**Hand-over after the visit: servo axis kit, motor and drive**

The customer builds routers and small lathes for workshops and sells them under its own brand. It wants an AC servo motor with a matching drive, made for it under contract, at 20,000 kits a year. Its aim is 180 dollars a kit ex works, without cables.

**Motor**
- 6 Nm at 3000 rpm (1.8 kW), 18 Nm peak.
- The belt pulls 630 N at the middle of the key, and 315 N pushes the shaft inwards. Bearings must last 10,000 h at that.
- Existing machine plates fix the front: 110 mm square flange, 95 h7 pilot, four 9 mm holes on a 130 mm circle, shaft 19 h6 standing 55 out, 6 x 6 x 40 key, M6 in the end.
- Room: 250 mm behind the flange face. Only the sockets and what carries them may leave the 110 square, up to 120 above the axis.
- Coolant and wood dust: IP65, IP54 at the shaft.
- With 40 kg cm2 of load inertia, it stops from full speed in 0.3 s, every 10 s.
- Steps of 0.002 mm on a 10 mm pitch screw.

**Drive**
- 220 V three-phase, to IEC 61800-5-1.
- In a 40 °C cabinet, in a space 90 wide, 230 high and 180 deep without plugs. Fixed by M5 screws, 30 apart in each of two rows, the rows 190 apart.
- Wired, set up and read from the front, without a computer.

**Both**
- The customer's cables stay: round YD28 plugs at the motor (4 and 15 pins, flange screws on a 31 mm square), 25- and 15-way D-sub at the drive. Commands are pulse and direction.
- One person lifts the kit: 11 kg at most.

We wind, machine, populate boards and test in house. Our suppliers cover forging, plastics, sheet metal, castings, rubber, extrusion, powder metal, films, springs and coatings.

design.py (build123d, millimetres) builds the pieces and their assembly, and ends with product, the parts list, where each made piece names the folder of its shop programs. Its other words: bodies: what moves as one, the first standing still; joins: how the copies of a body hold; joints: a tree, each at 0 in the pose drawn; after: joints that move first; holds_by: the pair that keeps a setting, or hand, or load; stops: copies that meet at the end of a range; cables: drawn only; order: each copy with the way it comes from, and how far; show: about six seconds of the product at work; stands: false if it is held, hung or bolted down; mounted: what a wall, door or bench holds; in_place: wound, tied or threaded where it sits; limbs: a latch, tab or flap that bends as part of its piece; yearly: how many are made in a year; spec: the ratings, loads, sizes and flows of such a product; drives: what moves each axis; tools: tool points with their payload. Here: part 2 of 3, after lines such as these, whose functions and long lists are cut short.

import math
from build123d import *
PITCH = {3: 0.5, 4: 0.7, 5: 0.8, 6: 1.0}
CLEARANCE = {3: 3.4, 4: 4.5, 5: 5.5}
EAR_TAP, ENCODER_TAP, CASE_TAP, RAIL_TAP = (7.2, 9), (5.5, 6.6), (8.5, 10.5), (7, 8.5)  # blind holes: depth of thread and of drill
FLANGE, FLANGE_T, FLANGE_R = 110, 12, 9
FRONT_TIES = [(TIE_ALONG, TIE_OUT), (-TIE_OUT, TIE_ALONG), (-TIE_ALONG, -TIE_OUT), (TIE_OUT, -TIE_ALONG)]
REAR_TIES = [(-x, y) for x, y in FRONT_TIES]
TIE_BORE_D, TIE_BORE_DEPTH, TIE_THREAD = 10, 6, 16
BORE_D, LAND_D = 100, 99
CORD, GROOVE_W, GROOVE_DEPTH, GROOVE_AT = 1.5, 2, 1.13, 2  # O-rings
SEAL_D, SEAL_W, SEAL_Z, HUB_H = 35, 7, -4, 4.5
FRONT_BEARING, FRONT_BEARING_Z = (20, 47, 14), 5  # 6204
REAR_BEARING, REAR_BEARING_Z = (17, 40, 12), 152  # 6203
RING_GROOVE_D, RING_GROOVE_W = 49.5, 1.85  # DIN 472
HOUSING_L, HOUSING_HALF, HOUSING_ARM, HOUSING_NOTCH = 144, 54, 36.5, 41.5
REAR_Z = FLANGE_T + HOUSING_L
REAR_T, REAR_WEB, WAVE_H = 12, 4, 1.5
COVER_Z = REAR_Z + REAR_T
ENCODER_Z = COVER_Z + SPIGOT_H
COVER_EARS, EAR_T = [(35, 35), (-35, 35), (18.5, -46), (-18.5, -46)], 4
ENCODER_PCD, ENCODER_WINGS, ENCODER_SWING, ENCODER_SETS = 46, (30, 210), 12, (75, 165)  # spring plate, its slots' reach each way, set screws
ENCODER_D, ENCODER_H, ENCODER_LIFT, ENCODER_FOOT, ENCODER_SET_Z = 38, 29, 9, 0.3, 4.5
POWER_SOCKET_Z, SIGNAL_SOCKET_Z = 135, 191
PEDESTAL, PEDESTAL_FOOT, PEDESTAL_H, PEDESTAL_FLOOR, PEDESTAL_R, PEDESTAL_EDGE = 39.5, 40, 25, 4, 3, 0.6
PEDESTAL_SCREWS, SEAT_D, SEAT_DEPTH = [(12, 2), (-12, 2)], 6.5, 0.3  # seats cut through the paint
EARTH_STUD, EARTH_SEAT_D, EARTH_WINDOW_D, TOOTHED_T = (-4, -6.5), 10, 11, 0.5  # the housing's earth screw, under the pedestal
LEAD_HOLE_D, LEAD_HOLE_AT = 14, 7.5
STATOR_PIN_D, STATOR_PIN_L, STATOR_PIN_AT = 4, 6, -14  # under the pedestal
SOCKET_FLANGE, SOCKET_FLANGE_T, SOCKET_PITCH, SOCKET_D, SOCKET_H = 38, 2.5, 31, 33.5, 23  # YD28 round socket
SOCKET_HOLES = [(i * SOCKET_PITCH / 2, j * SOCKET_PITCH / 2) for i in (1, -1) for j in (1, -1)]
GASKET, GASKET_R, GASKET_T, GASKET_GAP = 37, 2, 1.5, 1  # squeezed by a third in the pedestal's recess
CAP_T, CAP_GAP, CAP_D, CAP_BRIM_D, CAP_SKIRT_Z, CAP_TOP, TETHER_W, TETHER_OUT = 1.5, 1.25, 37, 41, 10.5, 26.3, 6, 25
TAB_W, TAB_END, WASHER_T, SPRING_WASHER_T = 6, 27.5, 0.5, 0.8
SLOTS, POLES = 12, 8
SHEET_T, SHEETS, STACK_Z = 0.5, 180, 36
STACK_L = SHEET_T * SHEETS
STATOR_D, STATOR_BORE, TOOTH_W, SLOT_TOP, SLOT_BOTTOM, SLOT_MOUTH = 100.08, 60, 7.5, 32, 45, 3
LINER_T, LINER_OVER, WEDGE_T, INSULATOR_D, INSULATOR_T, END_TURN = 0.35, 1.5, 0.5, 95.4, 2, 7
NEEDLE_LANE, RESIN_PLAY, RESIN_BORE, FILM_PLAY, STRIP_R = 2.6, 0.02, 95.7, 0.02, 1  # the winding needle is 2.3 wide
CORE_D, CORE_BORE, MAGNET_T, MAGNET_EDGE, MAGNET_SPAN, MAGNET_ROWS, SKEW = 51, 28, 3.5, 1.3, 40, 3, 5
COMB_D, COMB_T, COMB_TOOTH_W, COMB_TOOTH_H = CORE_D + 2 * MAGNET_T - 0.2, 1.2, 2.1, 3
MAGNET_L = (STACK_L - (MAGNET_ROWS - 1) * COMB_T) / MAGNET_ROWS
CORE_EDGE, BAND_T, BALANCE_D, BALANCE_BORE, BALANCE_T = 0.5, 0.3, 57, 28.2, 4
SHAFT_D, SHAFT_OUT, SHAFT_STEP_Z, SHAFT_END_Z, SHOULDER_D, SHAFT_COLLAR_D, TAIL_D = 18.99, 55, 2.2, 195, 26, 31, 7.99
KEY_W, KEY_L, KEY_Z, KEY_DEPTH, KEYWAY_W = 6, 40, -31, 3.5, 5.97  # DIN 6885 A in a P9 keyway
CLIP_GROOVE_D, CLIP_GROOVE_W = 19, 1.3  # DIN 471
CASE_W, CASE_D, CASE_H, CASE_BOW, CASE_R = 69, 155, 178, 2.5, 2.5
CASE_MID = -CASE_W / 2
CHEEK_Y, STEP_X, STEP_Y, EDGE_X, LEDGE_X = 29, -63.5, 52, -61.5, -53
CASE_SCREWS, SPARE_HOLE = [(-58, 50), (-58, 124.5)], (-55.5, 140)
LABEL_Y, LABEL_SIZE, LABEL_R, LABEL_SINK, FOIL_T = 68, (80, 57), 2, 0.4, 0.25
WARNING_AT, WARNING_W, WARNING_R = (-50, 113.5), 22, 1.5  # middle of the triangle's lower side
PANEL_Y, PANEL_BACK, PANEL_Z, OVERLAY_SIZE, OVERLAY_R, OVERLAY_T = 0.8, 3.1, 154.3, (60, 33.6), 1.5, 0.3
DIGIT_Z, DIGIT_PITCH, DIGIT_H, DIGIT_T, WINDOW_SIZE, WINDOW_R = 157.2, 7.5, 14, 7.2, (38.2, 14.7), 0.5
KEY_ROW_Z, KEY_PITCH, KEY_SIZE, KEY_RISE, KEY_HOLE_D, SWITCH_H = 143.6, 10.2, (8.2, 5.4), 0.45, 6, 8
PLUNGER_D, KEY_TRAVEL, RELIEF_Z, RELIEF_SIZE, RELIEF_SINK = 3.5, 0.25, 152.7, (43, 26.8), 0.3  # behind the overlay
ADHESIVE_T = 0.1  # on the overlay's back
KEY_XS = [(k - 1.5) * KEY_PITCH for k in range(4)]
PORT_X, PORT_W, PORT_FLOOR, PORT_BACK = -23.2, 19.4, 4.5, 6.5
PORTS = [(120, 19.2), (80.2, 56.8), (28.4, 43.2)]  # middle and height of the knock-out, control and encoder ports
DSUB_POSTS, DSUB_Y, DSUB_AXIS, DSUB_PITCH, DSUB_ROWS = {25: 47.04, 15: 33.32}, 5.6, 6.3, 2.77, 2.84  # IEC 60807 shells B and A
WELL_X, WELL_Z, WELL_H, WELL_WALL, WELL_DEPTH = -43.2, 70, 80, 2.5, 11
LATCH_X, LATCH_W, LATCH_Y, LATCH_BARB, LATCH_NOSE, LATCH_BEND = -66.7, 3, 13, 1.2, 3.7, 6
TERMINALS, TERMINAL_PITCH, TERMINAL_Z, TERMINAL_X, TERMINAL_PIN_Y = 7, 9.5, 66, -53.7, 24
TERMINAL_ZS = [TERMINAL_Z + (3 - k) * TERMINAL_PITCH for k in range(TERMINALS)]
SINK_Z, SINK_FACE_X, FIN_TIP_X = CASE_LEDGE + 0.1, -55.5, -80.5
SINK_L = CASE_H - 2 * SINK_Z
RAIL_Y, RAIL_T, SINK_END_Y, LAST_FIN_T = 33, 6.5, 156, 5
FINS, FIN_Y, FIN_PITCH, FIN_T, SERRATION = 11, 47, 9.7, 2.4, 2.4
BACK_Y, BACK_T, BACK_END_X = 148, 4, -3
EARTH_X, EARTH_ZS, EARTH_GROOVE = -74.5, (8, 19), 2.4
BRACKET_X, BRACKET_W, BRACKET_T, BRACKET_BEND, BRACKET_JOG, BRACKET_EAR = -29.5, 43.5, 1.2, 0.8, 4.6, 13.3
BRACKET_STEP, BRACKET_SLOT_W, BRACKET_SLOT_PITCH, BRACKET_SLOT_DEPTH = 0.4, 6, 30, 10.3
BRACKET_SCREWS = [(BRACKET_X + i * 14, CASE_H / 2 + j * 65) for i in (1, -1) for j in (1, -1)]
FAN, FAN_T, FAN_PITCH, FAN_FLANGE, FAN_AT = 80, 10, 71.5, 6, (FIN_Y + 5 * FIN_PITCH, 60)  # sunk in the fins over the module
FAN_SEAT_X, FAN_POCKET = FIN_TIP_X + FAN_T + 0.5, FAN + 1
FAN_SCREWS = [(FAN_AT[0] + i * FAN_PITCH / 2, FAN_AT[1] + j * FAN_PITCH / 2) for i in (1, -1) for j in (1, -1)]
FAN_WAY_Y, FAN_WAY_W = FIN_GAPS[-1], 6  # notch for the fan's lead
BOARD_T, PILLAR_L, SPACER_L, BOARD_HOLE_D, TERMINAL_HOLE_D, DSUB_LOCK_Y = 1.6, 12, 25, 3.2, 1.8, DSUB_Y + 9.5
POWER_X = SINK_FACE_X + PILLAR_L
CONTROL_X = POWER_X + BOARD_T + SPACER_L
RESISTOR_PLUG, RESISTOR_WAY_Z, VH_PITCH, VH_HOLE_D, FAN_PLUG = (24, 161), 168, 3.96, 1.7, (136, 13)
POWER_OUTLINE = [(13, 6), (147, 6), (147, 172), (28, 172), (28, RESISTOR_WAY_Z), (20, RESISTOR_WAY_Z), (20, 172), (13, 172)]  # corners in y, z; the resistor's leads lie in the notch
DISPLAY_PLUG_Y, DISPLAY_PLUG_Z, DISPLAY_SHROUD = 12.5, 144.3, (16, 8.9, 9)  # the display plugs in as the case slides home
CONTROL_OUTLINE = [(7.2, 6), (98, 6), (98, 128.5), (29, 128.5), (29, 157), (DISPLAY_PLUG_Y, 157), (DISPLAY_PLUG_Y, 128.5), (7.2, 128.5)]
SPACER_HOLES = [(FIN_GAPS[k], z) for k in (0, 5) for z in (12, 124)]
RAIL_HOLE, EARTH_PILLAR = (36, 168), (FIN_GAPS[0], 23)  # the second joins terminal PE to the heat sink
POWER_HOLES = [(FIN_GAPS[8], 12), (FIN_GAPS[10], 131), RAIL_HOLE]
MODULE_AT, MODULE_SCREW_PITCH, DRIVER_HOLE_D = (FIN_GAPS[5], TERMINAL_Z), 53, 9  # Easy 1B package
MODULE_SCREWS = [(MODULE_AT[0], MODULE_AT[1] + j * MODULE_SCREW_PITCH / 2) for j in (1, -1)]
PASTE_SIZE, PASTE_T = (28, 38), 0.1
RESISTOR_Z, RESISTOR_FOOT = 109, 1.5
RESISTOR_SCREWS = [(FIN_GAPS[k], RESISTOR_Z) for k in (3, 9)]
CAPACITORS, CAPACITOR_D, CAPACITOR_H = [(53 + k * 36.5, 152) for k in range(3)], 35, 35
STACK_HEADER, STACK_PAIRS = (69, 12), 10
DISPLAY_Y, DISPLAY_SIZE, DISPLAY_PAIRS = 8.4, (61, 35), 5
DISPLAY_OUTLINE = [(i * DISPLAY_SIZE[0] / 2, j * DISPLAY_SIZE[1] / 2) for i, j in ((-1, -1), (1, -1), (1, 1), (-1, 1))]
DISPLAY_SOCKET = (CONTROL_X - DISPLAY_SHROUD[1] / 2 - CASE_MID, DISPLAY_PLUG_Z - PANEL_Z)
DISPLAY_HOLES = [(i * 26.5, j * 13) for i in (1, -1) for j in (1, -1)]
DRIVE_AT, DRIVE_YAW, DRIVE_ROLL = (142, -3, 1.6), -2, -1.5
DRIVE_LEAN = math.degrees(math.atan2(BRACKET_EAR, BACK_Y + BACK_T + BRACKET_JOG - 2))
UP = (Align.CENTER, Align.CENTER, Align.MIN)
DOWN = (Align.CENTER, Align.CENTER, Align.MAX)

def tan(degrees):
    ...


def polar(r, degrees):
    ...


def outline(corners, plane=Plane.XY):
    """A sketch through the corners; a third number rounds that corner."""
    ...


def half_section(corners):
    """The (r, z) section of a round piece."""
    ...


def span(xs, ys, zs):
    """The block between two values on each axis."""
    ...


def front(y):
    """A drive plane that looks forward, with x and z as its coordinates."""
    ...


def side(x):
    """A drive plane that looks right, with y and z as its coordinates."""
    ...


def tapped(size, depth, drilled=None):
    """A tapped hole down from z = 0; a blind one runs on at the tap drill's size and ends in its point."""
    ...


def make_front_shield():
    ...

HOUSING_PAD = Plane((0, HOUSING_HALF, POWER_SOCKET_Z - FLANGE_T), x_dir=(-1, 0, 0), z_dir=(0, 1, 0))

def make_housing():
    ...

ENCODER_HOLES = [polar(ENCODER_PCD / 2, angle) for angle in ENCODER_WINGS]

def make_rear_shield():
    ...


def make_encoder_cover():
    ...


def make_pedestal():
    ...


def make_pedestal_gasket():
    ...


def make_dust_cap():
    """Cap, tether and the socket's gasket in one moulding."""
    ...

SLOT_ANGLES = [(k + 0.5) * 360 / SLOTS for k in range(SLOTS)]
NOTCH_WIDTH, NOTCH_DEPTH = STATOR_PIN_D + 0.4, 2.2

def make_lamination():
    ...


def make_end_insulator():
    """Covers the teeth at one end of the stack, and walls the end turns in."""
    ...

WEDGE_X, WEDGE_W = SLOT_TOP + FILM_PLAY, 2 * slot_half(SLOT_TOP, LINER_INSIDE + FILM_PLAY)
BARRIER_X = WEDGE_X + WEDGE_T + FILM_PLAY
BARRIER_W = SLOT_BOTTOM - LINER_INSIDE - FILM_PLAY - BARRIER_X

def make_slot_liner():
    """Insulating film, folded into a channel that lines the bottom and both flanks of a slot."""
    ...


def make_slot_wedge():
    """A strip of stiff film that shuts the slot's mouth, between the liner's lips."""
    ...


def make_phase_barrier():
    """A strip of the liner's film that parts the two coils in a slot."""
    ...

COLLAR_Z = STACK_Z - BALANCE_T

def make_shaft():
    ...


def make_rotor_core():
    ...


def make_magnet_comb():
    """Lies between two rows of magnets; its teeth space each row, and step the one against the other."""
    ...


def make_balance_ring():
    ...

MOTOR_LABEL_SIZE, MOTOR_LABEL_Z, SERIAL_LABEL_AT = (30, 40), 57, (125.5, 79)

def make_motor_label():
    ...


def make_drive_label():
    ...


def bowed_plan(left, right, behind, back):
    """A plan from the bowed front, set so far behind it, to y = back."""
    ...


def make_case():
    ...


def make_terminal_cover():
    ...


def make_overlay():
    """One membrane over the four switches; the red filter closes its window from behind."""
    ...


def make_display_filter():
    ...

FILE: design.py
def make_warning_label():
    """The hot-surface sign: a triangle of film that follows the case's bowed front."""
    (x, z), half = WARNING_AT, WARNING_W / 2
    with BuildPart() as label:
        extrude(bowed_plan(x - half, x + half, -FOIL_T, 0), CASE_H, dir=(0, 0, 1))
        extrude(bowed_plan(x - half - 1, x + half + 1, 0, 1), CASE_H, dir=(0, 0, 1), mode=Mode.SUBTRACT)
        triangle = [(x - half, z, WARNING_R), (x + half, z, WARNING_R), (x, z + half * tan(60), WARNING_R)]
        extrude(outline(triangle, front(0)), 10, both=True, mode=Mode.INTERSECT)
    return label.part


def sink_corners():
    """The extruded outline: earth rail, base, serrated fins and the back wall."""
    def flank(y, way):
        return [(EDGE_X - 1.5 - k * SERRATION / 2, y - way * 0.4 * (k % 2), 0.5) for k in range(14)]

    corners = [(SINK_FACE_X, RAIL_Y, 0.5), (SINK_FACE_X, BACK_Y, 1), (BACK_END_X, BACK_Y, 0.5), (BACK_END_X, BACK_Y + BACK_T, 0.5),  # back wall
               (SINK_FACE_X, BACK_Y + BACK_T, 0.5), (SINK_FACE_X, SINK_END_Y, 0.5), (FIN_TIP_X, SINK_END_Y, 0.5), (FIN_TIP_X, SINK_END_Y - LAST_FIN_T, 0.5),
               *flank(SINK_END_Y - LAST_FIN_T, -1)[::-1], (EDGE_X, SINK_END_Y - LAST_FIN_T, 1)]
    for k in reversed(range(FINS)):
        rear, fore = (FIN_Y + k * FIN_PITCH + way * FIN_T / 2 for way in (1, -1))
        corners += [(EDGE_X, rear, 1), *flank(rear, 1), (FIN_TIP_X, rear, 0.5), (FIN_TIP_X, fore, 0.5), *flank(fore, -1)[::-1], (EDGE_X, fore, 1)]
    groove = [(EARTH_X + i * EARTH_GROOVE / 2, RAIL_Y + deep, 0.5) for i, deep in ((-1, 0), (-1, 1.5), (1, 1.5), (1, 0))]
    return corners + [(EDGE_X, RAIL_Y + RAIL_T, 1), (FIN_TIP_X, RAIL_Y + RAIL_T, 0.5), (FIN_TIP_X, RAIL_Y, 0.5), *groove]


def make_heat_sink():
    base_t = SINK_FACE_X - EDGE_X
    with BuildPart() as sink:
        extrude(outline(sink_corners(), Plane.XY.offset(SINK_Z)), SINK_L, dir=(0, 0, 1))
        with Locations(side(SINK_FACE_X)):
            with Locations(SPACER_HOLES + POWER_HOLES[:-1] + RESISTOR_SCREWS + FAN_SCREWS):
                add(tapped(3, base_t + 0.5), mode=Mode.SUBTRACT)
            with Locations(RAIL_HOLE):
                add(tapped(3, *RAIL_TAP), mode=Mode.SUBTRACT)
            with Locations(MODULE_SCREWS + [EARTH_PILLAR]):
                add(tapped(4, base_t + 0.5), mode=Mode.SUBTRACT)
            with Locations(EARTH_PILLAR):  # bare seat, cut after anodising
                Cylinder(EARTH_SEAT_D / 2, TOOTHED_T, align=DOWN, mode=Mode.SUBTRACT)
        with BuildSketch(side(FIN_TIP_X)):  # the fan's pocket
            with Locations(FAN_AT):
                Rectangle(FAN_POCKET, FAN_POCKET)
        extrude(amount=FAN_SEAT_X - FIN_TIP_X, mode=Mode.SUBTRACT)
        with BuildSketch(side(FIN_TIP_X)):  # notch for its lead
            with Locations((FAN_WAY_Y, SINK_Z)):
                SlotOverall(2 * FAN_WAY_W, FAN_WAY_W, 90)
        extrude(amount=SINK_FACE_X - FIN_TIP_X, mode=Mode.SUBTRACT)
        with Locations(front(RAIL_Y)):
            with Locations([(EARTH_X, z) for z in EARTH_ZS]):
                add(tapped(4, RAIL_T), mode=Mode.SUBTRACT)
        with Locations(front(BACK_Y)):
            with Locations(BRACKET_SCREWS):
                add(tapped(3, BACK_T), mode=Mode.SUBTRACT)
        with Locations([Plane((x, y, z), z_dir=(0, 0, way)) for x, y in CASE_SCREWS for z, way in ((SINK_Z + SINK_L, 1), (SINK_Z, -1))]):
            add(tapped(3, *CASE_TAP), mode=Mode.SUBTRACT)
    return sink.part


def bracket_ear():
    """The corners of the upper ear, across from the bracket's middle and down from its tip."""
    slot, half, end = BRACKET_SLOT_PITCH / 2, BRACKET_SLOT_W / 2, -BRACKET_SLOT_DEPTH
    right = [(BRACKET_W / 2, 0, 2.5), (slot + half, 0, 1), (slot + half, end, half - 0.1), (slot - half, end, half - 0.1), (slot - half, 0, 2)]
    return right + [(-x, y, r) for x, y, r in reversed(right)]


def make_bracket():
    """A strip with a slotted ear at each end, joggled back so that its screw heads clear the wall."""
    web, ear, jog, tip = BACK_Y + BACK_T, BACK_Y + BACK_T + BRACKET_JOG, CASE_H / 2 - BRACKET_STEP, CASE_H / 2 + BRACKET_EAR
    t, inside, outside = BRACKET_T, BRACKET_BEND, BRACKET_BEND + BRACKET_T
    upper = [(web, jog, outside), (ear, jog, inside), (ear, tip), (ear + t, tip), (ear + t, jog - t, outside), (web + t, jog - t, inside)]
    lower = [(c[0], -c[1], *c[2:]) for c in reversed(upper)]
    with BuildPart() as bracket:
        extrude(outline([(c[0], CASE_H / 2 + c[1], *c[2:]) for c in upper + lower], side(BRACKET_X)), BRACKET_W / 2, both=True)
        ends = [(BRACKET_X + way * x, CASE_H / 2 + way * (tip + z), r) for way in (1, -1) for x, z, r in bracket_ear()]
        extrude(outline(ends, front(web)), 10, both=True, mode=Mode.INTERSECT)
        with Locations(front(web)):
            with Locations(BRACKET_SCREWS):
                Hole(CLEARANCE[3] / 2)
    return bracket.part


def make_board(corners, holes):
    """A bare board, with holes (x, y, diameter)."""
    with BuildPart() as board:
        with BuildSketch():
            add(outline([(x, y, 1) for x, y in corners]))
            for x, y, d in holes:
                with Locations((x, y)):
                    Circle(d / 2, mode=Mode.SUBTRACT)
        extrude(amount=BOARD_T, dir=(0, 0, 1))
    return board.part


def make_power_board():
    """Its x and y are the drive's y and z."""
    holes = [(*at, BOARD_HOLE_D) for at in SPACER_HOLES + POWER_HOLES] + [(*at, DRIVER_HOLE_D) for at in MODULE_SCREWS] + [(*EARTH_PILLAR, 4.3)]
    y, z = MODULE_AT
    holes += [(y, z - 9.6, 6)] + [(y + i * 14, z + j * 21.25, 2.3) for i in (1, -1) for j in (1, -1)]  # the module's filling hole and pegs
    holes += [(y, z + j * 5, 2) for y, z in CAPACITORS for j in (1, -1)] + [(TERMINAL_PIN_Y, z, TERMINAL_HOLE_D) for z in TERMINAL_ZS]
    holes += [(RESISTOR_PLUG[0] + i * VH_PITCH, RESISTOR_PLUG[1], VH_HOLE_D) for i in (1, -1)]
    return make_board(POWER_OUTLINE, holes)


def make_control_board():
    """Its x and y are the drive's -y and z: the parts face the power board."""
    locks = [(DSUB_LOCK_Y, z + j * posts / 2) for (z, _), posts in zip(PORTS[1:], DSUB_POSTS.values()) for j in (1, -1)]
    return make_board([(-y, z) for y, z in reversed(CONTROL_OUTLINE)], [(-y, z, BOARD_HOLE_D) for y, z in SPACER_HOLES + locks])


def make_display_board():
    return make_board(DISPLAY_OUTLINE, [(x, y, 2.4) for x, y in DISPLAY_HOLES])


# ---------------------------------------------------------------- bought parts


def make_ring(bore, outside, width, edge=0):
    with BuildPart() as ring:
        Cylinder(outside / 2, width, align=UP)
        Cylinder(bore / 2, width, align=UP, mode=Mode.SUBTRACT)
        if edge:
            chamfer(ring.edges().filter_by(GeomType.CIRCLE), edge)
    return ring.part


def make_bearing(bore, outside, width):
    """The inner ring with the balls, and the outer ring with its two seals."""
    pitch, ball, middle = (bore + outside) / 4, 0.145 * (outside - bore), width / 2
    land, rim = pitch - 0.62 * ball, pitch + 0.62 * ball
    with BuildPart() as inner:
        add(make_ring(bore, 2 * land, width))
        with Locations((0, 0, middle)):
            with PolarLocations(pitch, 8):
                Sphere(ball - 0.02, rotation=(0, 90, 0))
    with BuildPart() as outer:
        add(make_ring(2 * land + 0.6, outside, width, 0.3))
        with Locations((0, 0, middle)):
            Cylinder(rim, width - 2, mode=Mode.SUBTRACT)
            Torus(pitch, ball, mode=Mode.SUBTRACT)
    return inner.part, outer.part


def make_o_ring(bore):
    with BuildPart() as ring:
        Torus((bore + CORD) / 2, CORD / 2)
    return ring.part


def make_circlip(groove_d, free_d, thickness):
    """A retaining ring as it lies in its groove, with two lugs for the pliers."""
    lug_r = (groove_d + 1.3 * (free_d - groove_d)) / 2
    with BuildPart() as clip:
        with BuildSketch():
            Circle(max(groove_d, free_d) / 2)
            Circle(min(groove_d, free_d) / 2, mode=Mode.SUBTRACT)
            with Locations((lug_r, 3), (lug_r, -3)):
                Circle(2)
                Circle(0.9, mode=Mode.SUBTRACT)
            Rectangle(groove_d, 2.4, align=(Align.MIN, Align.CENTER), mode=Mode.SUBTRACT)
        extrude(amount=thickness)
    return clip.part


def make_lip_seal():
    r, lip = SEAL_D / 2 + 0.1, SHAFT_D / 2 - 0.15
    with BuildPart() as seal:
        revolve(half_section([(r, SEAL_W - 0.6), (r, 0, 0.4), (14.6, 0), (14.2, 0.6), (12.8, 0.6), (12.4, 0), (11, 0), (lip, 0.8), (11, 1.8), (lip, 5), (10.8, 6.2),
                              (13, 6.2), (13, 2), (r - 1.7, 2), (r - 1.7, SEAL_W), (r - 0.5, SEAL_W)]), Axis.Z)
    return seal.part


def make_key():
    with BuildPart() as key:
        with BuildSketch():
            SlotOverall(KEY_L, KEY_W)
        extrude(amount=KEY_W)
        chamfer(key.edges().filter_by(Plane.XY), 0.3)
        with Locations((6 - KEY_L / 2, 0)):  # lifting hole
            Hole(1.5)
    return key.part


def make_magnet():
    inner, half = CORE_D / 2 + 0.03, MAGNET_SPAN / 2
    with BuildPart() as magnet:
        with BuildSketch():
            with BuildLine():
                ThreePointArc(polar(inner, -half), (inner, 0), polar(inner, half))
                ThreePointArc(polar(inner + MAGNET_EDGE, -half), (CORE_D / 2 + MAGNET_T, 0), polar(inner + MAGNET_EDGE, half))
                for end in (half, -half):
                    Line(polar(inner, end), polar(inner + MAGNET_EDGE, end))
            make_face()
        extrude(amount=MAGNET_L - 0.1, dir=(0, 0, 1))
    return magnet.part


def make_coil():
    """30 turns of two 0.75 mm wires round the tooth on the x axis; over their enamel they fill 43% of the lined slot, beside the needle's lane."""
    first, last, length = 33.2, SLOT_BOTTOM - 0.1, STACK_L + 2 * INSULATOR_T
    with BuildPart() as coil:
        for x in (first, last):
            with BuildSketch(Plane.YZ.offset(x)):
                half = x * tan(180 / SLOTS) - NEEDLE_LANE / 2 / math.cos(math.pi / SLOTS)
                RectangleRounded(2 * half, length + 2 * (END_TURN - 0.5), 6.5)
        loft()
        with BuildSketch(Plane.YZ):
            RectangleRounded(TOOTH_W + 2 * (LINER_T + 0.04), length, 0.5)
        extrude(amount=50, mode=Mode.SUBTRACT)
        with PolarLocations(SLOT_BOTTOM - LINER_T - 0.3, 2, -180 / SLOTS, 720 / SLOTS):
            Box(10, 30, 2 * length, align=(Align.MIN, Align.CENTER, Align.CENTER), mode=Mode.SUBTRACT)
    return coil.part


def make_stator_resin():
    """Cast after shrinking: a ring at each end of the stack and a key in each notch, all bonded to the housing; z = 0 is the stack's front."""
    inner, outer, height = RESIN_BORE / 2, BORE_D / 2 - RESIN_PLAY, INSULATOR_T + END_TURN
    with BuildPart() as resin:
        with BuildSketch():
            with PolarLocations(STATOR_D / 2, 4):
                Rectangle(2 * (NOTCH_DEPTH - RESIN_PLAY), NOTCH_WIDTH - 2 * RESIN_PLAY)
            Circle(outer, mode=Mode.INTERSECT)
        extrude(amount=STACK_L)
        with Locations((0, 0, -height)):
            add(make_ring(2 * inner, LAND_D - 2 * RESIN_PLAY, height))
        with Locations((0, 0, STACK_L)):
            add(make_ring(2 * inner, 2 * outer, height))
        with Locations(Pos(0, 0, FLANGE_T - STACK_Z) * Location(HOUSING_PAD)):
            with Locations((0, STATOR_PIN_AT)):
                Cylinder(STATOR_PIN_D / 2 + RESIN_PLAY, STATOR_PIN_L + RESIN_PLAY, align=DOWN, mode=Mode.SUBTRACT)
            with Locations(EARTH_STUD):  # a plug keeps the earth screw's thread clean
                Cylinder(2.2, 5.8, align=DOWN, mode=Mode.SUBTRACT)
    return resin.part


def make_encoder_body():
    """It runs on its own bearings; the spring plate holds it against turning and follows the shaft's end float."""
    r, t, slot_r = ENCODER_D / 2, ENCODER_FOOT, ENCODER_PCD / 2
    with BuildPart() as body:
        revolve(half_section([(5.55, ENCODER_LIFT), (r, ENCODER_LIFT), (r, ENCODER_H, 1), (0, ENCODER_H), (0, ENCODER_H - 2), (5.55, ENCODER_H - 2)]), Axis.Z)
        wing = [(12, ENCODER_LIFT), (12, ENCODER_LIFT - t), (r - t, ENCODER_LIFT - t), (r - t, 0), (slot_r + 4, 0), (slot_r + 4, t), (r, t), (r, ENCODER_LIFT)]
        for angle in ENCODER_WINGS:
            extrude(Rot(0, 0, angle) * half_section(wing), 9, both=True)
            with BuildSketch():  # the slots in which it is turned to the rotor's zero
                SlotArc(Edge.make_circle(slot_r, start_angle=angle - ENCODER_SWING, end_angle=angle + ENCODER_SWING), 3.2)
            extrude(amount=t, mode=Mode.SUBTRACT)
        with Locations((0, 11, ENCODER_H)):  # the lead's plug
            Box(18, 7, 6, align=UP)
    return body.part


def make_encoder_hub():
    neck, top = ENCODER_LIFT - 1.5, ENCODER_H - 2.1
    with BuildPart() as hub:
        revolve(half_section([(4, 2), (4.5, 1.5), (8, 1.5), (8, neck), (5.5, neck), (5.5, top), (4, top)]), Axis.Z)
        for angle in ENCODER_SETS:
            with Locations(Plane((0, 0, ENCODER_SET_Z), z_dir=(*polar(1, angle), 0))):
                Cylinder(1.5, 9, align=UP, mode=Mode.SUBTRACT)
    return hub.part


CUP_Z = -10
POWER_PINS = [polar(6, angle) for angle in (315, 225, 135, 45)]  # U, V, W, earth
SIGNAL_PINS = [polar(8.5, k * 36) for k in range(10)] + [polar(3.8, k * 72) for k in range(5)]


def make_socket(pins, pin_d):
    r = SOCKET_D / 2
    thread = [c for k in range(4) for c in ((r, 5 + 1.5 * k), (r - 0.7, 5.5 + 1.5 * k), (r, 6 + 1.5 * k))]
    with BuildPart() as socket:
        with BuildSketch():
            RectangleRounded(SOCKET_FLANGE, SOCKET_FLANGE, 3.5)
            with Locations(SOCKET_HOLES):
                Circle(CLEARANCE[3] / 2, mode=Mode.SUBTRACT)
        extrude(amount=SOCKET_FLANGE_T)
        revolve(half_section([(0, -5), (12, -5), (12, 0), (r, 0), *thread, (r, SOCKET_H), (14, SOCKET_H), (14, 8), (0, 8)]), Axis.Z)
        with Locations([(x, y, CUP_Z) for x, y in pins]):
            Cylinder(pin_d / 2, 18 - CUP_Z, align=UP)
    return socket.part


def make_dowel():
    with BuildPart() as dowel:
        Cylinder(STATOR_PIN_D / 2 + 0.005, STATOR_PIN_L, align=UP)  # m6
        chamfer(dowel.edges().filter_by(GeomType.CIRCLE), 0.3)
    return dowel.part


def make_grommet():
    r, length = LEAD_HOLE_D / 2 + 0.1, PEDESTAL_FLOOR + HOUSING_HALF - BORE_D / 2
    with BuildPart() as grommet:
        revolve(half_section([(5.6, 1.2, 0.5), (7.8, 1.2, 0.5), (7.8, 0), (r, 0), (r, -length, 0.5), (5.6, -length, 0.5)]), Axis.Z)
    return grommet.part


LUG_R, LUG_W, LUG_H, LUG_T = 4.1, 2.4, 6, 0.8


def make_ring_lug():
    with BuildPart() as lug:
        with BuildSketch():
            Circle(4)
            Rectangle(LUG_R + LUG_T, LUG_W, align=(Align.MIN, Align.CENTER))
            Circle(2.15, mode=Mode.SUBTRACT)
        extrude(amount=LUG_T)
        add(span((LUG_R, LUG_R + LUG_T), (-LUG_W / 2, LUG_W / 2), (0, LUG_H)))
    return lug.part


def make_toothed_washer():
    with BuildPart() as washer:
        add(make_ring(4.3, 8, TOOTHED_T))
        with PolarLocations(4, 8):
            Box(2, 1, TOOTHED_T, align=UP, mode=Mode.SUBTRACT)
    return washer.part


def make_spring_washer():
    with BuildPart() as washer:
        add(make_ring(3.1, 6.2, SPRING_WASHER_T))
        Box(4, 0.3, SPRING_WASHER_T, align=(Align.MIN, Align.CENTER, Align.MIN), mode=Mode.SUBTRACT)
    return washer.part


def make_socket_screw(size, length):
    with BuildPart() as screw:
        Cylinder(0.85 * size, size, align=UP)
        chamfer(screw.edges().sort_by(Axis.Z)[-1], 0.08 * size)
        Cylinder(size / 2, length, align=DOWN)
        with BuildSketch(Plane.XY.offset(size)):
            RegularPolygon(0.4 * size, 6, major_radius=False)
        extrude(amount=-0.55 * size, mode=Mode.SUBTRACT)
    return screw.part


def make_cross_screw(size, length, head):
    """A screw with a cross recess; head: its (r, z) section from the shank up."""
    with BuildPart() as screw:
        revolve(half_section([(0, -length), (size / 2 - 0.3, -length), (size / 2, 0.3 - length), *head, (0, head[-1][1])]), Axis.Z)
        with BuildSketch(Plane.XY.offset(head[-1][1])):
            Rectangle(size, 0.22 * size)
            Rectangle(0.22 * size, size)
        extrude(amount=-0.4 * size, mode=Mode.SUBTRACT)
    return screw.part


def make_pan_screw(size, length):
    d, h = {2.2: (4, 1.8), 3: (5.6, 2.4), 4: (8, 3.1)}[size]
    return make_cross_screw(size, length, [(size / 2, 0), (d / 2, 0), (d / 2, 0.45 * h), (0.3 * d, h)])


def make_sunk_screw():
    return make_cross_screw(3, 10, [(1.5, -1.5), (2.75, -0.25), (2.75, 0)])


def make_set_screw():
    with BuildPart() as screw:
        Cylinder(1.5, 4, align=DOWN)
        chamfer(screw.edges().sort_by(Axis.Z)[0], 0.35)
        with BuildSketch():
            RegularPolygon(0.75, 6, major_radius=False)
        extrude(amount=-1.5, mode=Mode.SUBTRACT)
    return screw.part


def make_spacer(length, size=3):
    """A hexagon spacer with a stud below and a tapped hole above."""
    with BuildPart() as spacer:
        with BuildSketch():
            RegularPolygon({3: 2.5, 4: 3.5}[size], 6, major_radius=False)
        extrude(amount=length)
        Cylinder(size / 2, 6, align=DOWN)
        with Locations((0, 0, length)):
            Cylinder(size / 2, 7, align=DOWN, mode=Mode.SUBTRACT)
    return spacer.part


def make_fan():
    """z = 0 lies on the fins; the guard faces out."""
    r, guard = FAN / 2 - 1.5, FAN_T - 1
    with BuildPart() as fan:
        with BuildSketch():
            RectangleRounded(FAN, FAN, 4)
            Circle(r, mode=Mode.SUBTRACT)
        extrude(amount=FAN_T)
        with GridLocations(FAN_PITCH, FAN_PITCH, 2, 2):
            Hole(CLEARANCE[3] / 2)
            with Locations((0, 0, FAN_FLANGE)):
                Cylinder(3.2, FAN_T, align=UP, mode=Mode.SUBTRACT)
        with BuildSketch(Plane.XY.offset(guard)):
            for ring_r in (32, 24):
                Circle(ring_r + 0.7)
                Circle(ring_r - 0.7, mode=Mode.SUBTRACT)
            with PolarLocations(0, 2, 0, 180):
                Rectangle(FAN - 2, 2)
        extrude(amount=FAN_T - guard)
        with Locations((0, 0, 1)):
            Cylinder(16, FAN_T - 1, align=UP)
        with Locations((0, 0, guard / 2)):
            with PolarLocations(26, 9):
                Box(22.5, 11, 0.8, rotation=(32, 0, 0))
    return fan.part


def make_paste():
    with BuildPart() as paste:
        Box(*PASTE_SIZE, PASTE_T, align=UP)
    return paste.part


def make_power_module():
    with BuildPart() as module:
        with BuildSketch():
            RectangleRounded(33.8, 48, 2)
            with GridLocations(0, MODULE_SCREW_PITCH, 1, 2):
                Circle(DRIVER_HOLE_D / 2, mode=Mode.SUBTRACT)
        extrude(amount=PILLAR_L)
        with BuildSketch():  # steel clips
            RectangleRounded(12, 62.8, 3)
            with GridLocations(0, MODULE_SCREW_PITCH, 1, 2):
                Circle(CLEARANCE[4] / 2, mode=Mode.SUBTRACT)
        extrude(amount=1)
        add(make_paste(), mode=Mode.SUBTRACT)
    return module.part


def make_brake_resistor():
    pitch = RESISTOR_SCREWS[1][0] - RESISTOR_SCREWS[0][0]
    with BuildPart() as resistor:
        with BuildSketch():
            RectangleRounded(pitch + 9, 19, 1)
            with GridLocations(pitch, 0, 2, 1):
                Circle(CLEARANCE[3] / 2, mode=Mode.SUBTRACT)
        extrude(amount=RESISTOR_FOOT)
        Box(pitch - 9, 19, 7, align=UP)
    return resistor.part


def make_capacitor():
    with BuildPart() as can:
        r = CAPACITOR_D / 2
        revolve(half_section([(0, 0), (r, 0, 1), (r, 3), (r - 0.8, 4), (r, 5), (r, CAPACITOR_H, 1.5), (r - 3, CAPACITOR_H), (r - 3, CAPACITOR_H - 0.4), (0, CAPACITOR_H - 0.4)]), Axis.Z)
    return can.part


TERMINAL_SEAT_Y = 13.5


def make_terminal_strip():
    """Right-angle barrier strip, in the drive's coordinates."""
    half = TERMINALS * TERMINAL_PITCH / 2 + 0.7
    with BuildPart() as strip:
        add(span((-61, POWER_X), (TERMINAL_SEAT_Y, 27), (TERMINAL_Z - half, TERMINAL_Z + half)))
        add(span((-61, -47), (7.5, TERMINAL_SEAT_Y), (TERMINAL_Z - half, TERMINAL_Z + half)))
        for z in TERMINAL_ZS:
            add(span((-61, -48.7), (7.5, TERMINAL_SEAT_Y), (z - 4.1, z + 4.1)), mode=Mode.SUBTRACT)
        with Locations(front(TERMINAL_SEAT_Y)):
            with Locations([(TERMINAL_X, z) for z in TERMINAL_ZS]):
                Cylinder(2, 10, align=DOWN, mode=Mode.SUBTRACT)
    return strip.part


def d_shape(length, width, radius):
    """The long side of the D lies at +y, away from the board."""
    lean = width / 2 * tan(10)
    return outline([(length / 2 - lean, -width / 2, radius), (length / 2 + lean, width / 2, radius), (-length / 2 - lean, width / 2, radius), (lean - length / 2, -width / 2, radius)])


def make_dsub_shell(pins):
    """Flange, D shell and screw posts of a D-sub socket; z = 0 is the flange's face, the board lies below y."""
    posts = DSUB_POSTS[pins]
    with BuildPart() as shell:
        with BuildSketch():
            RectangleRounded(posts + 6, 12.5, 1)
        extrude(amount=-0.8)
        extrude(d_shape(posts - 8.7, 7.9, 2.4), 6, dir=(0, 0, 1))
        extrude(d_shape(posts - 9.7, 6.9, 1.9), 7, both=True, mode=Mode.SUBTRACT)
        with BuildSketch():
            with GridLocations(posts, 0, 2, 1):
                RegularPolygon(2.4, 6, major_radius=False, rotation=30)
                Circle(1.3, mode=Mode.SUBTRACT)
        extrude(amount=5)
    return shell.part


def make_dsub_insert(pins):
    posts = DSUB_POSTS[pins]
    with BuildPart() as insert:
        with Locations((0, 0, -0.8)):
            Box(posts + 6, 2 * DSUB_AXIS, 12.5, align=DOWN)
        extrude(d_shape(posts - 9.66, 6.94, 1.92), 6, both=True)
        with BuildSketch(Plane.XY.offset(6)):
            for y, count in ((DSUB_ROWS / 2, pins // 2 + 1), (-DSUB_ROWS / 2, pins // 2)):
                with Locations((0, y)):
                    with GridLocations(DSUB_PITCH, 0, count, 1):
                        Circle(0.6)
        extrude(amount=-5, mode=Mode.SUBTRACT)
    return insert.part


def make_digits(count):
    with BuildPart() as block:
        Box(count * DIGIT_PITCH - 0.1, DIGIT_H, DIGIT_T, align=UP)
        with BuildSketch(Plane.XY.offset(DIGIT_T)):
            with GridLocations(DIGIT_PITCH, 0, count, 1):
                with Locations([(0.1 * y - 0.2, y) for y in (-4.2, 0, 4.2)]):
                    Rectangle(3, 0.7)
                with Locations([(x + 0.1 * y - 0.2, y) for x in (-2, 2) for y in (-2.1, 2.1)]):
                    Rectangle(0.7, 3.3, rotation=-6)
                with Locations((2.8, -4.3)):
                    Circle(0.4)
        extrude(amount=-0.3, mode=Mode.SUBTRACT)
    return block.part


def make_switch():
    with BuildPart() as switch:
        Box(6, 6, 3.6, align=UP)
        revolve(half_section([(0, 2.2 - KEY_TRAVEL), (2.4, 2.2 - KEY_TRAVEL), (2.4, 3), (1.8, 3), (1.8, 3.6), (0, 3.6)]), Axis.Z, mode=Mode.SUBTRACT)
    return switch.part


def make_plunger():
    with BuildPart() as plunger:
        revolve(half_section([(0, 2.2), (2.35, 2.2), (2.35, 3), (PLUNGER_D / 2, 3), (PLUNGER_D / 2, SWITCH_H - 0.3), (PLUNGER_D / 2 - 0.3, SWITCH_H), (0, SWITCH_H)]), Axis.Z)
    return plunger.part

def make_stack_header():
    with BuildPart() as header:
        Box(STACK_PAIRS * 2.54, 5.08, 2.5, align=UP)
        with Locations((0, 0, SPACER_L - 11)):
            Box(STACK_PAIRS * 2.54, 5.08, 2.4, align=UP)
        with GridLocations(2.54, 2.54, STACK_PAIRS, 2):
            Box(0.64, 0.64, SPACER_L - 2.6, align=UP)
    return header.part


def make_pin_socket(pairs):
    with BuildPart() as socket:
        Box(pairs * 2.54 + 0.4, 5.08, 8.5, align=UP)
        with Locations((0, 0, 2)):
            with GridLocations(2.54, 2.54, pairs, 2):
                Box(0.7, 0.7, 7, align=UP, mode=Mode.SUBTRACT)
    return socket.part


def make_display_header():
    """A right-angle shroud, whose funnel leads the display's socket in; z = 0 is its mouth."""
    length, width, depth = DISPLAY_SHROUD
    room, floor = (DISPLAY_PAIRS * 2.54 + 0.8, 5.5), 6.5
    with BuildPart() as header:
        Box(length, width, depth, align=DOWN)
        Box(*room, floor, align=DOWN, mode=Mode.SUBTRACT)
        with BuildSketch():
            Rectangle(room[0] + 1.8, room[1] + 1.8)
        extrude(amount=-1.5, taper=31, mode=Mode.SUBTRACT)
        with Locations((0, 0, -floor)):
            with GridLocations(2.54, 2.54, DISPLAY_PAIRS, 2):
                Box(0.64, 0.64, 5, align=UP)
    return header.part


VH_SOCKET, XH_SOCKET = (11.8, 8.5, 9.4), (7.4, 5.8, 7)
PLUG_FLOOR, PLUG_H = 2.4, 11


def make_keyed_socket(length, width, height):
    with BuildPart() as socket:
        Box(length, width, height, align=UP)
        with Locations((0, 0, PLUG_FLOOR)):
            Box(length - 2.4, width - 2.4, height, align=UP, mode=Mode.SUBTRACT)
            Box(0.35 * length, width, height, align=(Align.CENTER, Align.MIN, Align.MIN), mode=Mode.SUBTRACT)
    return socket.part


def make_keyed_plug(length, width, height):
    with BuildPart() as plug:
        Box(length - 2.37, width - 2.37, PLUG_H, align=UP)
        Box(0.35 * length - 0.4, width / 2, height - PLUG_FLOOR, align=(Align.CENTER, Align.MIN, Align.MIN))
    return plug.part


# ---------------------------------------------------------------- places

MOTOR = Location(Plane((0, 0, FLANGE / 2), x_dir=(-1, 0, 0), z_dir=(0, 1, 0)))
DRIVE = Pos(DRIVE_AT) * Rot(0, 0, DRIVE_YAW) * Rot(0, DRIVE_ROLL, 0) * Rot(DRIVE_LEAN, 0, 0)
FLIP = Rot(0, 180, 0)
HOUSING_TOP = FLANGE / 2 + HOUSING_HALF
PEDESTAL_AT = Pos(0, POWER_SOCKET_Z, HOUSING_TOP)
PADS = [PEDESTAL_AT * Pos(0, 0, PEDESTAL_H), Pos(0, SIGNAL_SOCKET_Z, FLANGE)]
SINK_FACE = DRIVE * Location(side(SINK_FACE_X))
POWER = DRIVE * Location(side(POWER_X))
CONTROL = DRIVE * Location(Plane((CONTROL_X + BOARD_T, 0, 0), x_dir=(0, -1, 0), z_dir=(-1, 0, 0)))
DISPLAY = DRIVE * Pos(CASE_MID, 0, PANEL_Z) * Location(front(DISPLAY_Y + BOARD_T))
DSUBS = [DRIVE * Location(Plane((PORT_X, DSUB_Y, z), x_dir=(0, 0, 1), z_dir=(0, -1, 0))) for z, _ in PORTS[1:]]
KEYS = [DISPLAY * Pos(x, KEY_ROW_Z - PANEL_Z, BOARD_T) for x in KEY_XS]
FAN_SEAT = DRIVE * Location(side(FAN_SEAT_X))
EARTH_SEAT = PEDESTAL_AT * Pos(*EARTH_STUD, -SEAT_DEPTH)
PANEL = DRIVE * Location(front(PANEL_Y)) * Pos(CASE_MID, PANEL_Z)
RESISTOR_END, FAN_END = (POWER * Pos(*at, BOARD_T) for at in (RESISTOR_PLUG, FAN_PLUG))
O_RING_Z = GROOVE_AT + GROOVE_W / 2


def on_axis(z, x=0, y=0):
    return MOTOR * Pos(x, y, z)


SLOT_MIDDLES = [on_axis(STACK_Z + STACK_L / 2) * Rot(0, 0, angle) for angle in SLOT_ANGLES]


if __name__ == "__main__":
    front_inner, front_outer = make_bearing(*FRONT_BEARING)
    rear_inner, rear_outer = make_bearing(*REAR_BEARING)
    lamination, insulator, liner, wedge, coil, magnet = make_lamination(), make_end_insulator(), make_slot_liner(), make_slot_wedge(), make_coil(), make_magnet()
    balance_ring, dust_cap, comb, switch, shield_ring = make_balance_ring(), make_dust_cap(), make_magnet_comb(), make_switch(), make_o_ring(97.5)
    tie_screw, set_screw, sunk_screw, washer = make_socket_screw(5, 20), make_set_screw(), make_sunk_screw(), make_ring(3.2, 7, WASHER_T)
    m3x5, m3x6, m3x8, m3x10, m3x20 = (make_pan_screw(3, length) for length in (5, 6, 8, 10, 20))
    m4x6, m4x8, m4x10, tapping = (make_pan_screw(*size) for size in ((4, 6), (4, 8), (4, 10), (2.2, 6.5)))
    pillar, spacer, capacitor, small_label = make_spacer(PILLAR_L), make_spacer(SPACER_L), make_capacitor(), make_motor_label()
    plunger, toothed, spring_washer, barrier = make_plunger(), make_toothed_washer(), make_spring_washer(), make_phase_barrier()
    assembly = Compound(children=[
        MOTOR * make_front_shield(),  # Front shield-1
        on_axis(FLANGE_T) * make_housing(),  # Housing-1
        on_axis(REAR_Z) * make_rear_shield(),  # Rear shield-1
        on_axis(COVER_Z) * make_encoder_cover(),  # Encoder cover-1
        *[on_axis(TIE_BORE_DEPTH, *at) * FLIP * tie_screw for at in FRONT_TIES],  # Shield screw
        *[on_axis(COVER_Z - TIE_BORE_DEPTH, *at) * tie_screw for at in REAR_TIES],  # Shield screw
        *[on_axis(COVER_Z + EAR_T, *at) * m4x10 for at in COVER_EARS],  # Cover screw
        *[on_axis(z) * shield_ring for z in (FLANGE_T + O_RING_Z, REAR_Z - O_RING_Z)],  # Shield O-ring
        on_axis(COVER_Z + O_RING_Z) * make_o_ring(73.5),  # Cover O-ring-1
        *[on_axis(STACK_Z + k * SHEET_T) * lamination for k in range(SHEETS)],  # Stator lamination
        *[place * insulator for place in (on_axis(STACK_Z) * FLIP, on_axis(STACK_Z + STACK_L))],  # End insulator
        *[on_axis(STACK_Z - LINER_OVER) * Rot(0, 0, angle) * liner for angle in SLOT_ANGLES],  # Slot liner
        *[slot * Location(side(WEDGE_X)) * wedge for slot in SLOT_MIDDLES],  # Slot wedge
        *[slot * Pos(BARRIER_X + BARRIER_W / 2, 0, 0) * Location(front(LINER_T / 2)) * barrier for slot in SLOT_MIDDLES],  # Phase barrier
        *[on_axis(STACK_Z + STACK_L / 2) * Rot(0, 0, angle - SLOT_ANGLES[0]) * coil for angle in SLOT_ANGLES],  # Stator coil
        on_axis(STACK_Z) * make_stator_resin(),  # Stator resin-1
        MOTOR * make_shaft(),  # Shaft-1
        MOTOR * Location(Plane((SHAFT_D / 2 - KEY_DEPTH, 0, KEY_Z), x_dir=(0, 0, 1), z_dir=(1, 0, 0))) * make_key(),  # Key-1
        on_axis(STACK_Z) * make_rotor_core(),  # Rotor core-1
        *[on_axis(z) * balance_ring for z in (COLLAR_Z, STACK_Z + STACK_L)],  # Balance ring
        *[on_axis(STACK_Z + row * (MAGNET_L + COMB_T) + 0.05) * Rot(0, 0, k * 360 / POLES + (row - 1) * SKEW) * magnet for row in range(MAGNET_ROWS) for k in range(POLES)],  # Rotor magnet
        *[on_axis(STACK_Z + row * (MAGNET_L + COMB_T) + MAGNET_L) * Rot(0, 0, (row - 1) * SKEW) * comb for row in range(MAGNET_ROWS - 1)],  # Magnet comb
        on_axis(STACK_Z) * make_ring(CORE_D + 2 * MAGNET_T, CORE_D + 2 * (MAGNET_T + BAND_T), STACK_L),  # Rotor band-1
        on_axis(FRONT_BEARING_Z) * front_inner,  # Front bearing inner-1
        on_axis(FRONT_BEARING_Z) * front_outer,  # Front bearing outer-1
        on_axis(REAR_BEARING_Z) * rear_inner,  # Rear bearing inner-1
        on_axis(REAR_BEARING_Z) * rear_outer,  # Rear bearing outer-1
        on_axis(FRONT_BEARING_Z + FRONT_BEARING[2]) * make_circlip(RING_GROOVE_D, 42, 1.75),  # Bore circlip-1
        on_axis(FRONT_BEARING_Z - 1.2) * make_circlip(CLIP_GROOVE_D, 23.6, 1.2),  # Shaft circlip-1
        on_axis(REAR_BEARING_Z + REAR_BEARING[2]) * make_ring(33, 39.4, WAVE_H),  # Wave washer-1
        on_axis(SEAL_Z) * make_lip_seal(),  # Shaft seal-1
        on_axis(ENCODER_Z) * make_encoder_body(),  # Encoder body-1
        on_axis(ENCODER_Z) * make_encoder_hub(),  # Encoder disc-1
        *[on_axis(ENCODER_Z + ENCODER_FOOT, *at) * m3x5 for at in ENCODER_HOLES],  # Encoder screw
        *[on_axis(ENCODER_Z + ENCODER_SET_Z) * Rot(0, 0, angle) * Pos(TAIL_D / 2 + 4, 0, 0) * Rot(0, 90, 0) * set_screw for angle in ENCODER_SETS],  # Encoder set screw
        PEDESTAL_AT * Pos(0, STATOR_PIN_AT, -STATOR_PIN_L) * make_dowel(),  # Stator pin-1
        PEDESTAL_AT * Pos(0, 0, (GASKET_GAP - GASKET_T) / 2) * make_pedestal_gasket(),  # Pedestal gasket-1
        PEDESTAL_AT * make_pedestal(),  # Pedestal-1
        *[PEDESTAL_AT * Pos(*at, PEDESTAL_FLOOR - SEAT_DEPTH) * m3x8 for at in PEDESTAL_SCREWS],  # Pedestal screw
        PEDESTAL_AT * Pos(0, LEAD_HOLE_AT, PEDESTAL_FLOOR) * make_grommet(),  # Lead grommet-1
        EARTH_SEAT * toothed,  # Toothed washer-1
        EARTH_SEAT * Pos(0, 0, TOOTHED_T) * make_ring_lug(),  # Earth lug-1
        EARTH_SEAT * Pos(0, 0, TOOTHED_T + LUG_T) * m4x6,  # Motor earth screw-1
        PADS[0] * Pos(0, 0, CAP_GAP) * make_socket(POWER_PINS, 3),  # Power socket-1
        PADS[1] * Pos(0, 0, CAP_GAP) * make_socket(SIGNAL_PINS, 1.5),  # Encoder socket-1
        *[pad * Pos(0, 0, (CAP_GAP - CAP_T) / 2) * dust_cap for pad in PADS],  # Dust cap
        *[pad * Pos(*at, CAP_GAP + SOCKET_FLANGE_T) * washer for pad in PADS for at in SOCKET_HOLES],  # Socket washer
        *[pad * Pos(*at, CAP_GAP + SOCKET_FLANGE_T + WASHER_T) * spring_washer for pad in PADS for at in SOCKET_HOLES],  # Spring washer
        *[pad * Pos(*at, CAP_GAP + SOCKET_FLANGE_T + WASHER_T + SPRING_WASHER_T) * m3x10 for pad in PADS for at in SOCKET_HOLES],  # Socket screw
        Pos(0, MOTOR_LABEL_Z, HOUSING_TOP) * small_label,  # Rating label-1
        DRIVE * make_heat_sink(),  # Heat sink-1
        DRIVE * make_case(),  # Case-1
        DRIVE * make_bracket(),  # Bracket-1
        DRIVE * Pos(0, 0, WELL_Z) * make_terminal_cover(),  # Terminal cover-1
        *[DRIVE * place * sunk_screw for at in CASE_SCREWS for place in (Pos(*at, CASE_H), Pos(*at, 0) * FLIP)],  # Case screw
        *[DRIVE * Location(front(BACK_Y + BACK_T + BRACKET_T)) * Pos(*at) * FLIP * m3x5 for at in BRACKET_SCREWS],  # Bracket screw
        *[DRIVE * Location(front(RAIL_Y)) * Pos(EARTH_X, z) * toothed for z in EARTH_ZS],  # Toothed washer
        *[DRIVE * Location(front(RAIL_Y)) * Pos(EARTH_X, z, TOOTHED_T) * m4x6 for z in EARTH_ZS],  # Drive earth screw
        SINK_FACE * Pos(*EARTH_PILLAR, -TOOTHED_T) * toothed,  # Toothed washer-4
        SINK_FACE * Pos(*EARTH_PILLAR) * make_spacer(PILLAR_L, 4),  # Earth pillar-1
        POWER * Pos(*EARTH_PILLAR, BOARD_T) * toothed,  # Toothed washer-5
        POWER * Pos(*EARTH_PILLAR, BOARD_T + TOOTHED_T) * m4x8,  # Earth pillar screw-1
        FAN_SEAT * Pos(*FAN_AT) * FLIP * make_fan(),  # Fan-1
        *[FAN_SEAT * Pos(*at, -FAN_FLANGE) * FLIP * m3x20 for at in FAN_SCREWS],  # Fan screw
        FAN_END * make_keyed_socket(*XH_SOCKET),  # Fan socket-1
        FAN_END * Pos(0, 0, PLUG_FLOOR) * make_keyed_plug(*XH_SOCKET),  # Fan plug-1
        SINK_FACE * Pos(*MODULE_AT) * make_paste(),  # Thermal paste-1
        SINK_FACE * Pos(*MODULE_AT) * make_power_module(),  # Power module-1
        *[SINK_FACE * Pos(*at, 1) * m4x6 for at in MODULE_SCREWS],  # Module screw
        SINK_FACE * Pos(sum(y for y, _ in RESISTOR_SCREWS) / 2, RESISTOR_Z) * make_brake_resistor(),  # Braking resistor-1
        *[SINK_FACE * Pos(*at, RESISTOR_FOOT) * m3x6 for at in RESISTOR_SCREWS],  # Resistor screw
        *[SINK_FACE * Pos(*at) * pillar for at in SPACER_HOLES + POWER_HOLES],  # Pillar
        POWER * make_power_board(),  # Power board-1
        DRIVE * make_terminal_strip(),  # Terminal strip-1
        *[DRIVE * Location(front(TERMINAL_SEAT_Y)) * Pos(TERMINAL_X, z) * m4x8 for z in TERMINAL_ZS],  # Terminal screw
        *[POWER * Pos(*at, BOARD_T) * capacitor for at in CAPACITORS],  # Bus capacitor
        RESISTOR_END * make_keyed_socket(*VH_SOCKET),  # Resistor socket-1
        RESISTOR_END * Pos(0, 0, PLUG_FLOOR) * make_keyed_plug(*VH_SOCKET),  # Resistor plug-1
        POWER * Pos(*STACK_HEADER, BOARD_T) * make_stack_header(),  # Stacking header-1
        *[POWER * Pos(*at, BOARD_T) * spacer for at in SPACER_HOLES],  # Spacer
        *[POWER * Pos(*at, BOARD_T) * m3x6 for at in POWER_HOLES],  # Board screw
        CONTROL * make_control_board(),  # Control board-1
        *[CONTROL * Pos(-y, z) * FLIP * m3x6 for y, z in SPACER_HOLES],  # Board screw
        CONTROL * Pos(-STACK_HEADER[0], STACK_HEADER[1], BOARD_T) * make_pin_socket(STACK_PAIRS),  # Stacking socket-1
        DSUBS[0] * make_dsub_shell(25),  # Control socket shell-1
        DSUBS[0] * make_dsub_insert(25),  # Control socket-1
        DSUBS[1] * make_dsub_shell(15),  # Feedback socket shell-1
        DSUBS[1] * make_dsub_insert(15),  # Feedback socket-1
        DISPLAY * Pos(*DISPLAY_SOCKET) * FLIP * Rot(0, 0, 90) * make_pin_socket(DISPLAY_PAIRS),  # Display socket-1
        DRIVE * Location(front(DISPLAY_PLUG_Y)) * Pos(CASE_MID + DISPLAY_SOCKET[0], DISPLAY_PLUG_Z) * Rot(0, 0, 90) * make_display_header(),  # Display header-1
        DISPLAY * make_display_board(),  # Display board-1
        *[DISPLAY * Pos(*at) * FLIP * tapping for at in DISPLAY_HOLES],  # Display screw
        DISPLAY * Pos(-DIGIT_PITCH, DIGIT_Z - PANEL_Z, BOARD_T) * make_digits(3),  # Three digits-1
        DISPLAY * Pos(1.5 * DIGIT_PITCH, DIGIT_Z - PANEL_Z, BOARD_T) * make_digits(2),  # Two digits-1
        *[key * switch for key in KEYS],  # Key switch
        *[key * plunger for key in KEYS],  # Key plunger
        PANEL * Pos(0, 0, ADHESIVE_T) * make_overlay(),  # Overlay-1
        PANEL * Pos(0, DIGIT_Z - PANEL_Z, -FOIL_T) * make_display_filter(),  # Display filter-1
        DRIVE * Location(side(-LABEL_SINK)) * Pos(LABEL_Y, CASE_H / 2) * make_drive_label(),  # Drive label-1
        DRIVE * Location(side(0)) * Pos(*SERIAL_LABEL_AT) * small_label,  # Rating label-2
        DRIVE * make_warning_label(),  # Warning label-1
    ])


def copies(name, count, first=1):
    return [f"{name}-{k}" for k in range(first, first + count)]


def point(place, *xyz):
    return [round(v, 3) for v in (place * Pos(*xyz)).position]


def way(place, *xyz):
    return [round(v, 6) for v in (place * Pos(*xyz)).position - place.position]


def made(folder, material, finish, **more):
    return {"folder": folder, "material": material, "finish": finish, **more}


def bought(name, material, finish, grams, **more):
    return {"bought": name, "material": material, "finish": finish, "grams": grams, **more}


def plated(name):
    return {"bought": name, "finish": "zinc steel"}


def thread(male, size, start, end):
    return {"male": male, "d": size, "pitch": PITCH[size], "from": list(start), "to": list(end)}


def spacer_threads(length, size=3):
    return [thread(True, size, (0, 0, 0), (0, 0, -6)), thread(False, size, (0, 0, length), (0, 0, length - 7))]


def soldered(board, parts):
    return [[part, board, "solder"] for part in parts]


def put(names, direction, travel):
    return {"put": names, "from": list(direction), "travel": travel}


def each(names, direction, travel):
    return [put([name], direction, travel) for name in names]


def lead(d, finish, *stations):
    """A lead through stations (place, point, heading)."""
    return {"d": d, "finish": finish, "through": [["frame", point(place, *at), way(place, *heading)] for place, at, heading in stations]}


FORE, AFT, ABOVE = (0, -1, 0), (0, 1, 0), (0, 0, 1)
D_RIGHT, D_LEFT, D_FORE, D_AFT, D_UP, D_DOWN = (way(DRIVE, *v) for v in ((1, 0, 0), (-1, 0, 0), FORE, AFT, ABOVE, (0, 0, -1)))
STACK = copies("Stator lamination", SHEETS)
LINERS, WEDGES, BARRIERS, COILS = (copies(name, SLOTS) for name in ("Slot liner", "Slot wedge", "Phase barrier", "Stator coil"))
MAGNETS, COMBS, CANS = copies("Rotor magnet", POLES * MAGNET_ROWS), copies("Magnet comb", MAGNET_ROWS - 1), copies("Bus capacitor", len(CAPACITORS))
BEARINGS = [f"deep-groove ball bearing {number}-2RS C3, {d} x {outside} x {width}" for number, (d, outside, width) in ((6204, FRONT_BEARING), (6203, REAR_BEARING))]
KEY_JOINTS, PLUNGERS, SWITCHES = ["mode key", "up key", "down key", "set key"], copies("Key plunger", 4), copies("Key switch", 4)
SWITCH = "tactile switch 6 x 6 x 8 with snap dome, 12 V 50 mA"
LATCHES = {"upper latch": 1, "lower latch": -1}
UNLATCHED, LATCHED = dict.fromkeys(LATCHES, LATCH_BEND), dict.fromkeys(LATCHES, 0)
ENCODER = "optical hollow-shaft encoder 38 mm with its own bearings and spring plate, bore 8, end float 1 mm, 2500 lines with UVW, 5 V 120 mA"
DSUB_25, DSUB_15 = (f"D-sub socket {pins} way, right angle, with screw posts" for pins in DSUB_POSTS)
COIL_END = STACK_Z + STACK_L + INSULATOR_T + END_TURN - 0.5
CUP_H = PEDESTAL_H + CAP_GAP + CUP_Z
PHASES = [(120, (3.5, 5), "brown rubber"), (90, (-1.5, 4), "black rubber"), (60, (-3.5, 8.5), "grey rubber")]  # first coil, place in the lead hole, colour
SLACK_R, SLACK_Z, SLACK_STEP = 12, 10, 2.2


def slack_turn(level, start, pin):
    """A turn in the pedestal, on to a pin: it lets the socket be lifted 40 mm and turned over for soldering."""
    end = round(math.degrees(math.atan2(pin[1], pin[0]))) % 360
    end += 360 * (end < start + 270)
    turn = [(PEDESTAL_AT, (*polar(SLACK_R, angle), SLACK_Z + level * SLACK_STEP), (*polar(1, angle + 90), 0)) for angle in range(start, end - 45, 45)]
    return [*turn, (PEDESTAL_AT, (*pin, CUP_H), (*polar(1, end + 135), 1))]


def phase_lead(level, angle, in_hole, finish, pin):
    return lead(2, finish, (MOTOR, (*polar(37, angle), COIL_END), ABOVE), (PEDESTAL_AT, (*in_hole, -4), ABOVE), (PEDESTAL_AT, (*in_hole, PEDESTAL_FLOOR), ABOVE),
                *slack_turn(level, 135, pin))


def coil_link(start, end, radius):
    """A sleeved link over the rear end turns, from one coil to another."""
    over = [(MOTOR, (*polar(radius, angle), COIL_END + 4.5), (*polar(1, angle + 90), 0)) for angle in range(start + 15, end, 30)]
    return lead(1.4, "white rubber", (MOTOR, (*polar(radius, start), COIL_END), (*polar(1, start + 90), 1)), *over, (MOTOR, (*polar(radius, end), COIL_END), (*polar(1, end + 90), -1)))


def resistor_lead(i):
    """Under the power board, through the open notch in its upper edge, and over into the plug."""
    x, (y, z), way_z, plug_x = SINK_FACE_X + 4.5, RESISTOR_PLUG, RESISTOR_WAY_Z + 3, POWER_X + BOARD_T + PLUG_FLOOR + PLUG_H
    return lead(1.8, "white rubber", (DRIVE, (x, RESISTOR_SCREWS[0][0] + 4.5, RESISTOR_Z + 6 * i), FORE), (DRIVE, (x, y + 14, RESISTOR_Z + 5 + 1.2 * i), FORE),
                (DRIVE, (x, y + 1.5 * i, RESISTOR_Z + 20), ABOVE), (DRIVE, (x, y + 1.5 * i, way_z - 7), ABOVE), (DRIVE, (POWER_X, y + 1.5 * i, way_z), (1, 0, 0)),
                (DRIVE, (plug_x, y + 2 * i, way_z + 1), (1, 0, 0)), (DRIVE, (plug_x + 6, y + 3 * i, z + 5.5), (0, 0, -1)), (DRIVE, (plug_x, y + VH_PITCH * i, z), (-1, 0, 0)))


def fan_lead(i):
    """Down between two fins, through the notch in the heat sink, and round the power board's lower edge."""
    y, low, plug_x = FAN_WAY_Y + 0.7 * i, SINK_Z + 1.4, POWER_X + BOARD_T + PLUG_FLOOR + PLUG_H
    return lead(1.2, "red rubber" if i > 0 else "black rubber", (DRIVE, (FAN_SEAT_X - 2, FAN_AT[0] + FAN / 2, FAN_AT[1] - 28 + i), AFT), (DRIVE, (FAN_SEAT_X, y, 22), (0, 0, -1)),
                (DRIVE, (EDGE_X - 1, y, low + 1), (1, 0, 0)), (DRIVE, (POWER_X, y, low), (1, 0, 0)), (DRIVE, (plug_x, y - 1, low), (1, 0, 0)),
                (DRIVE, (plug_x + 5, FAN_PLUG[0] + 1 + i, (low + FAN_PLUG[1]) / 2), ABOVE), (DRIVE, (plug_x, FAN_PLUG[0] + 1.25 * i, FAN_PLUG[1]), (-1, 0, 0)))
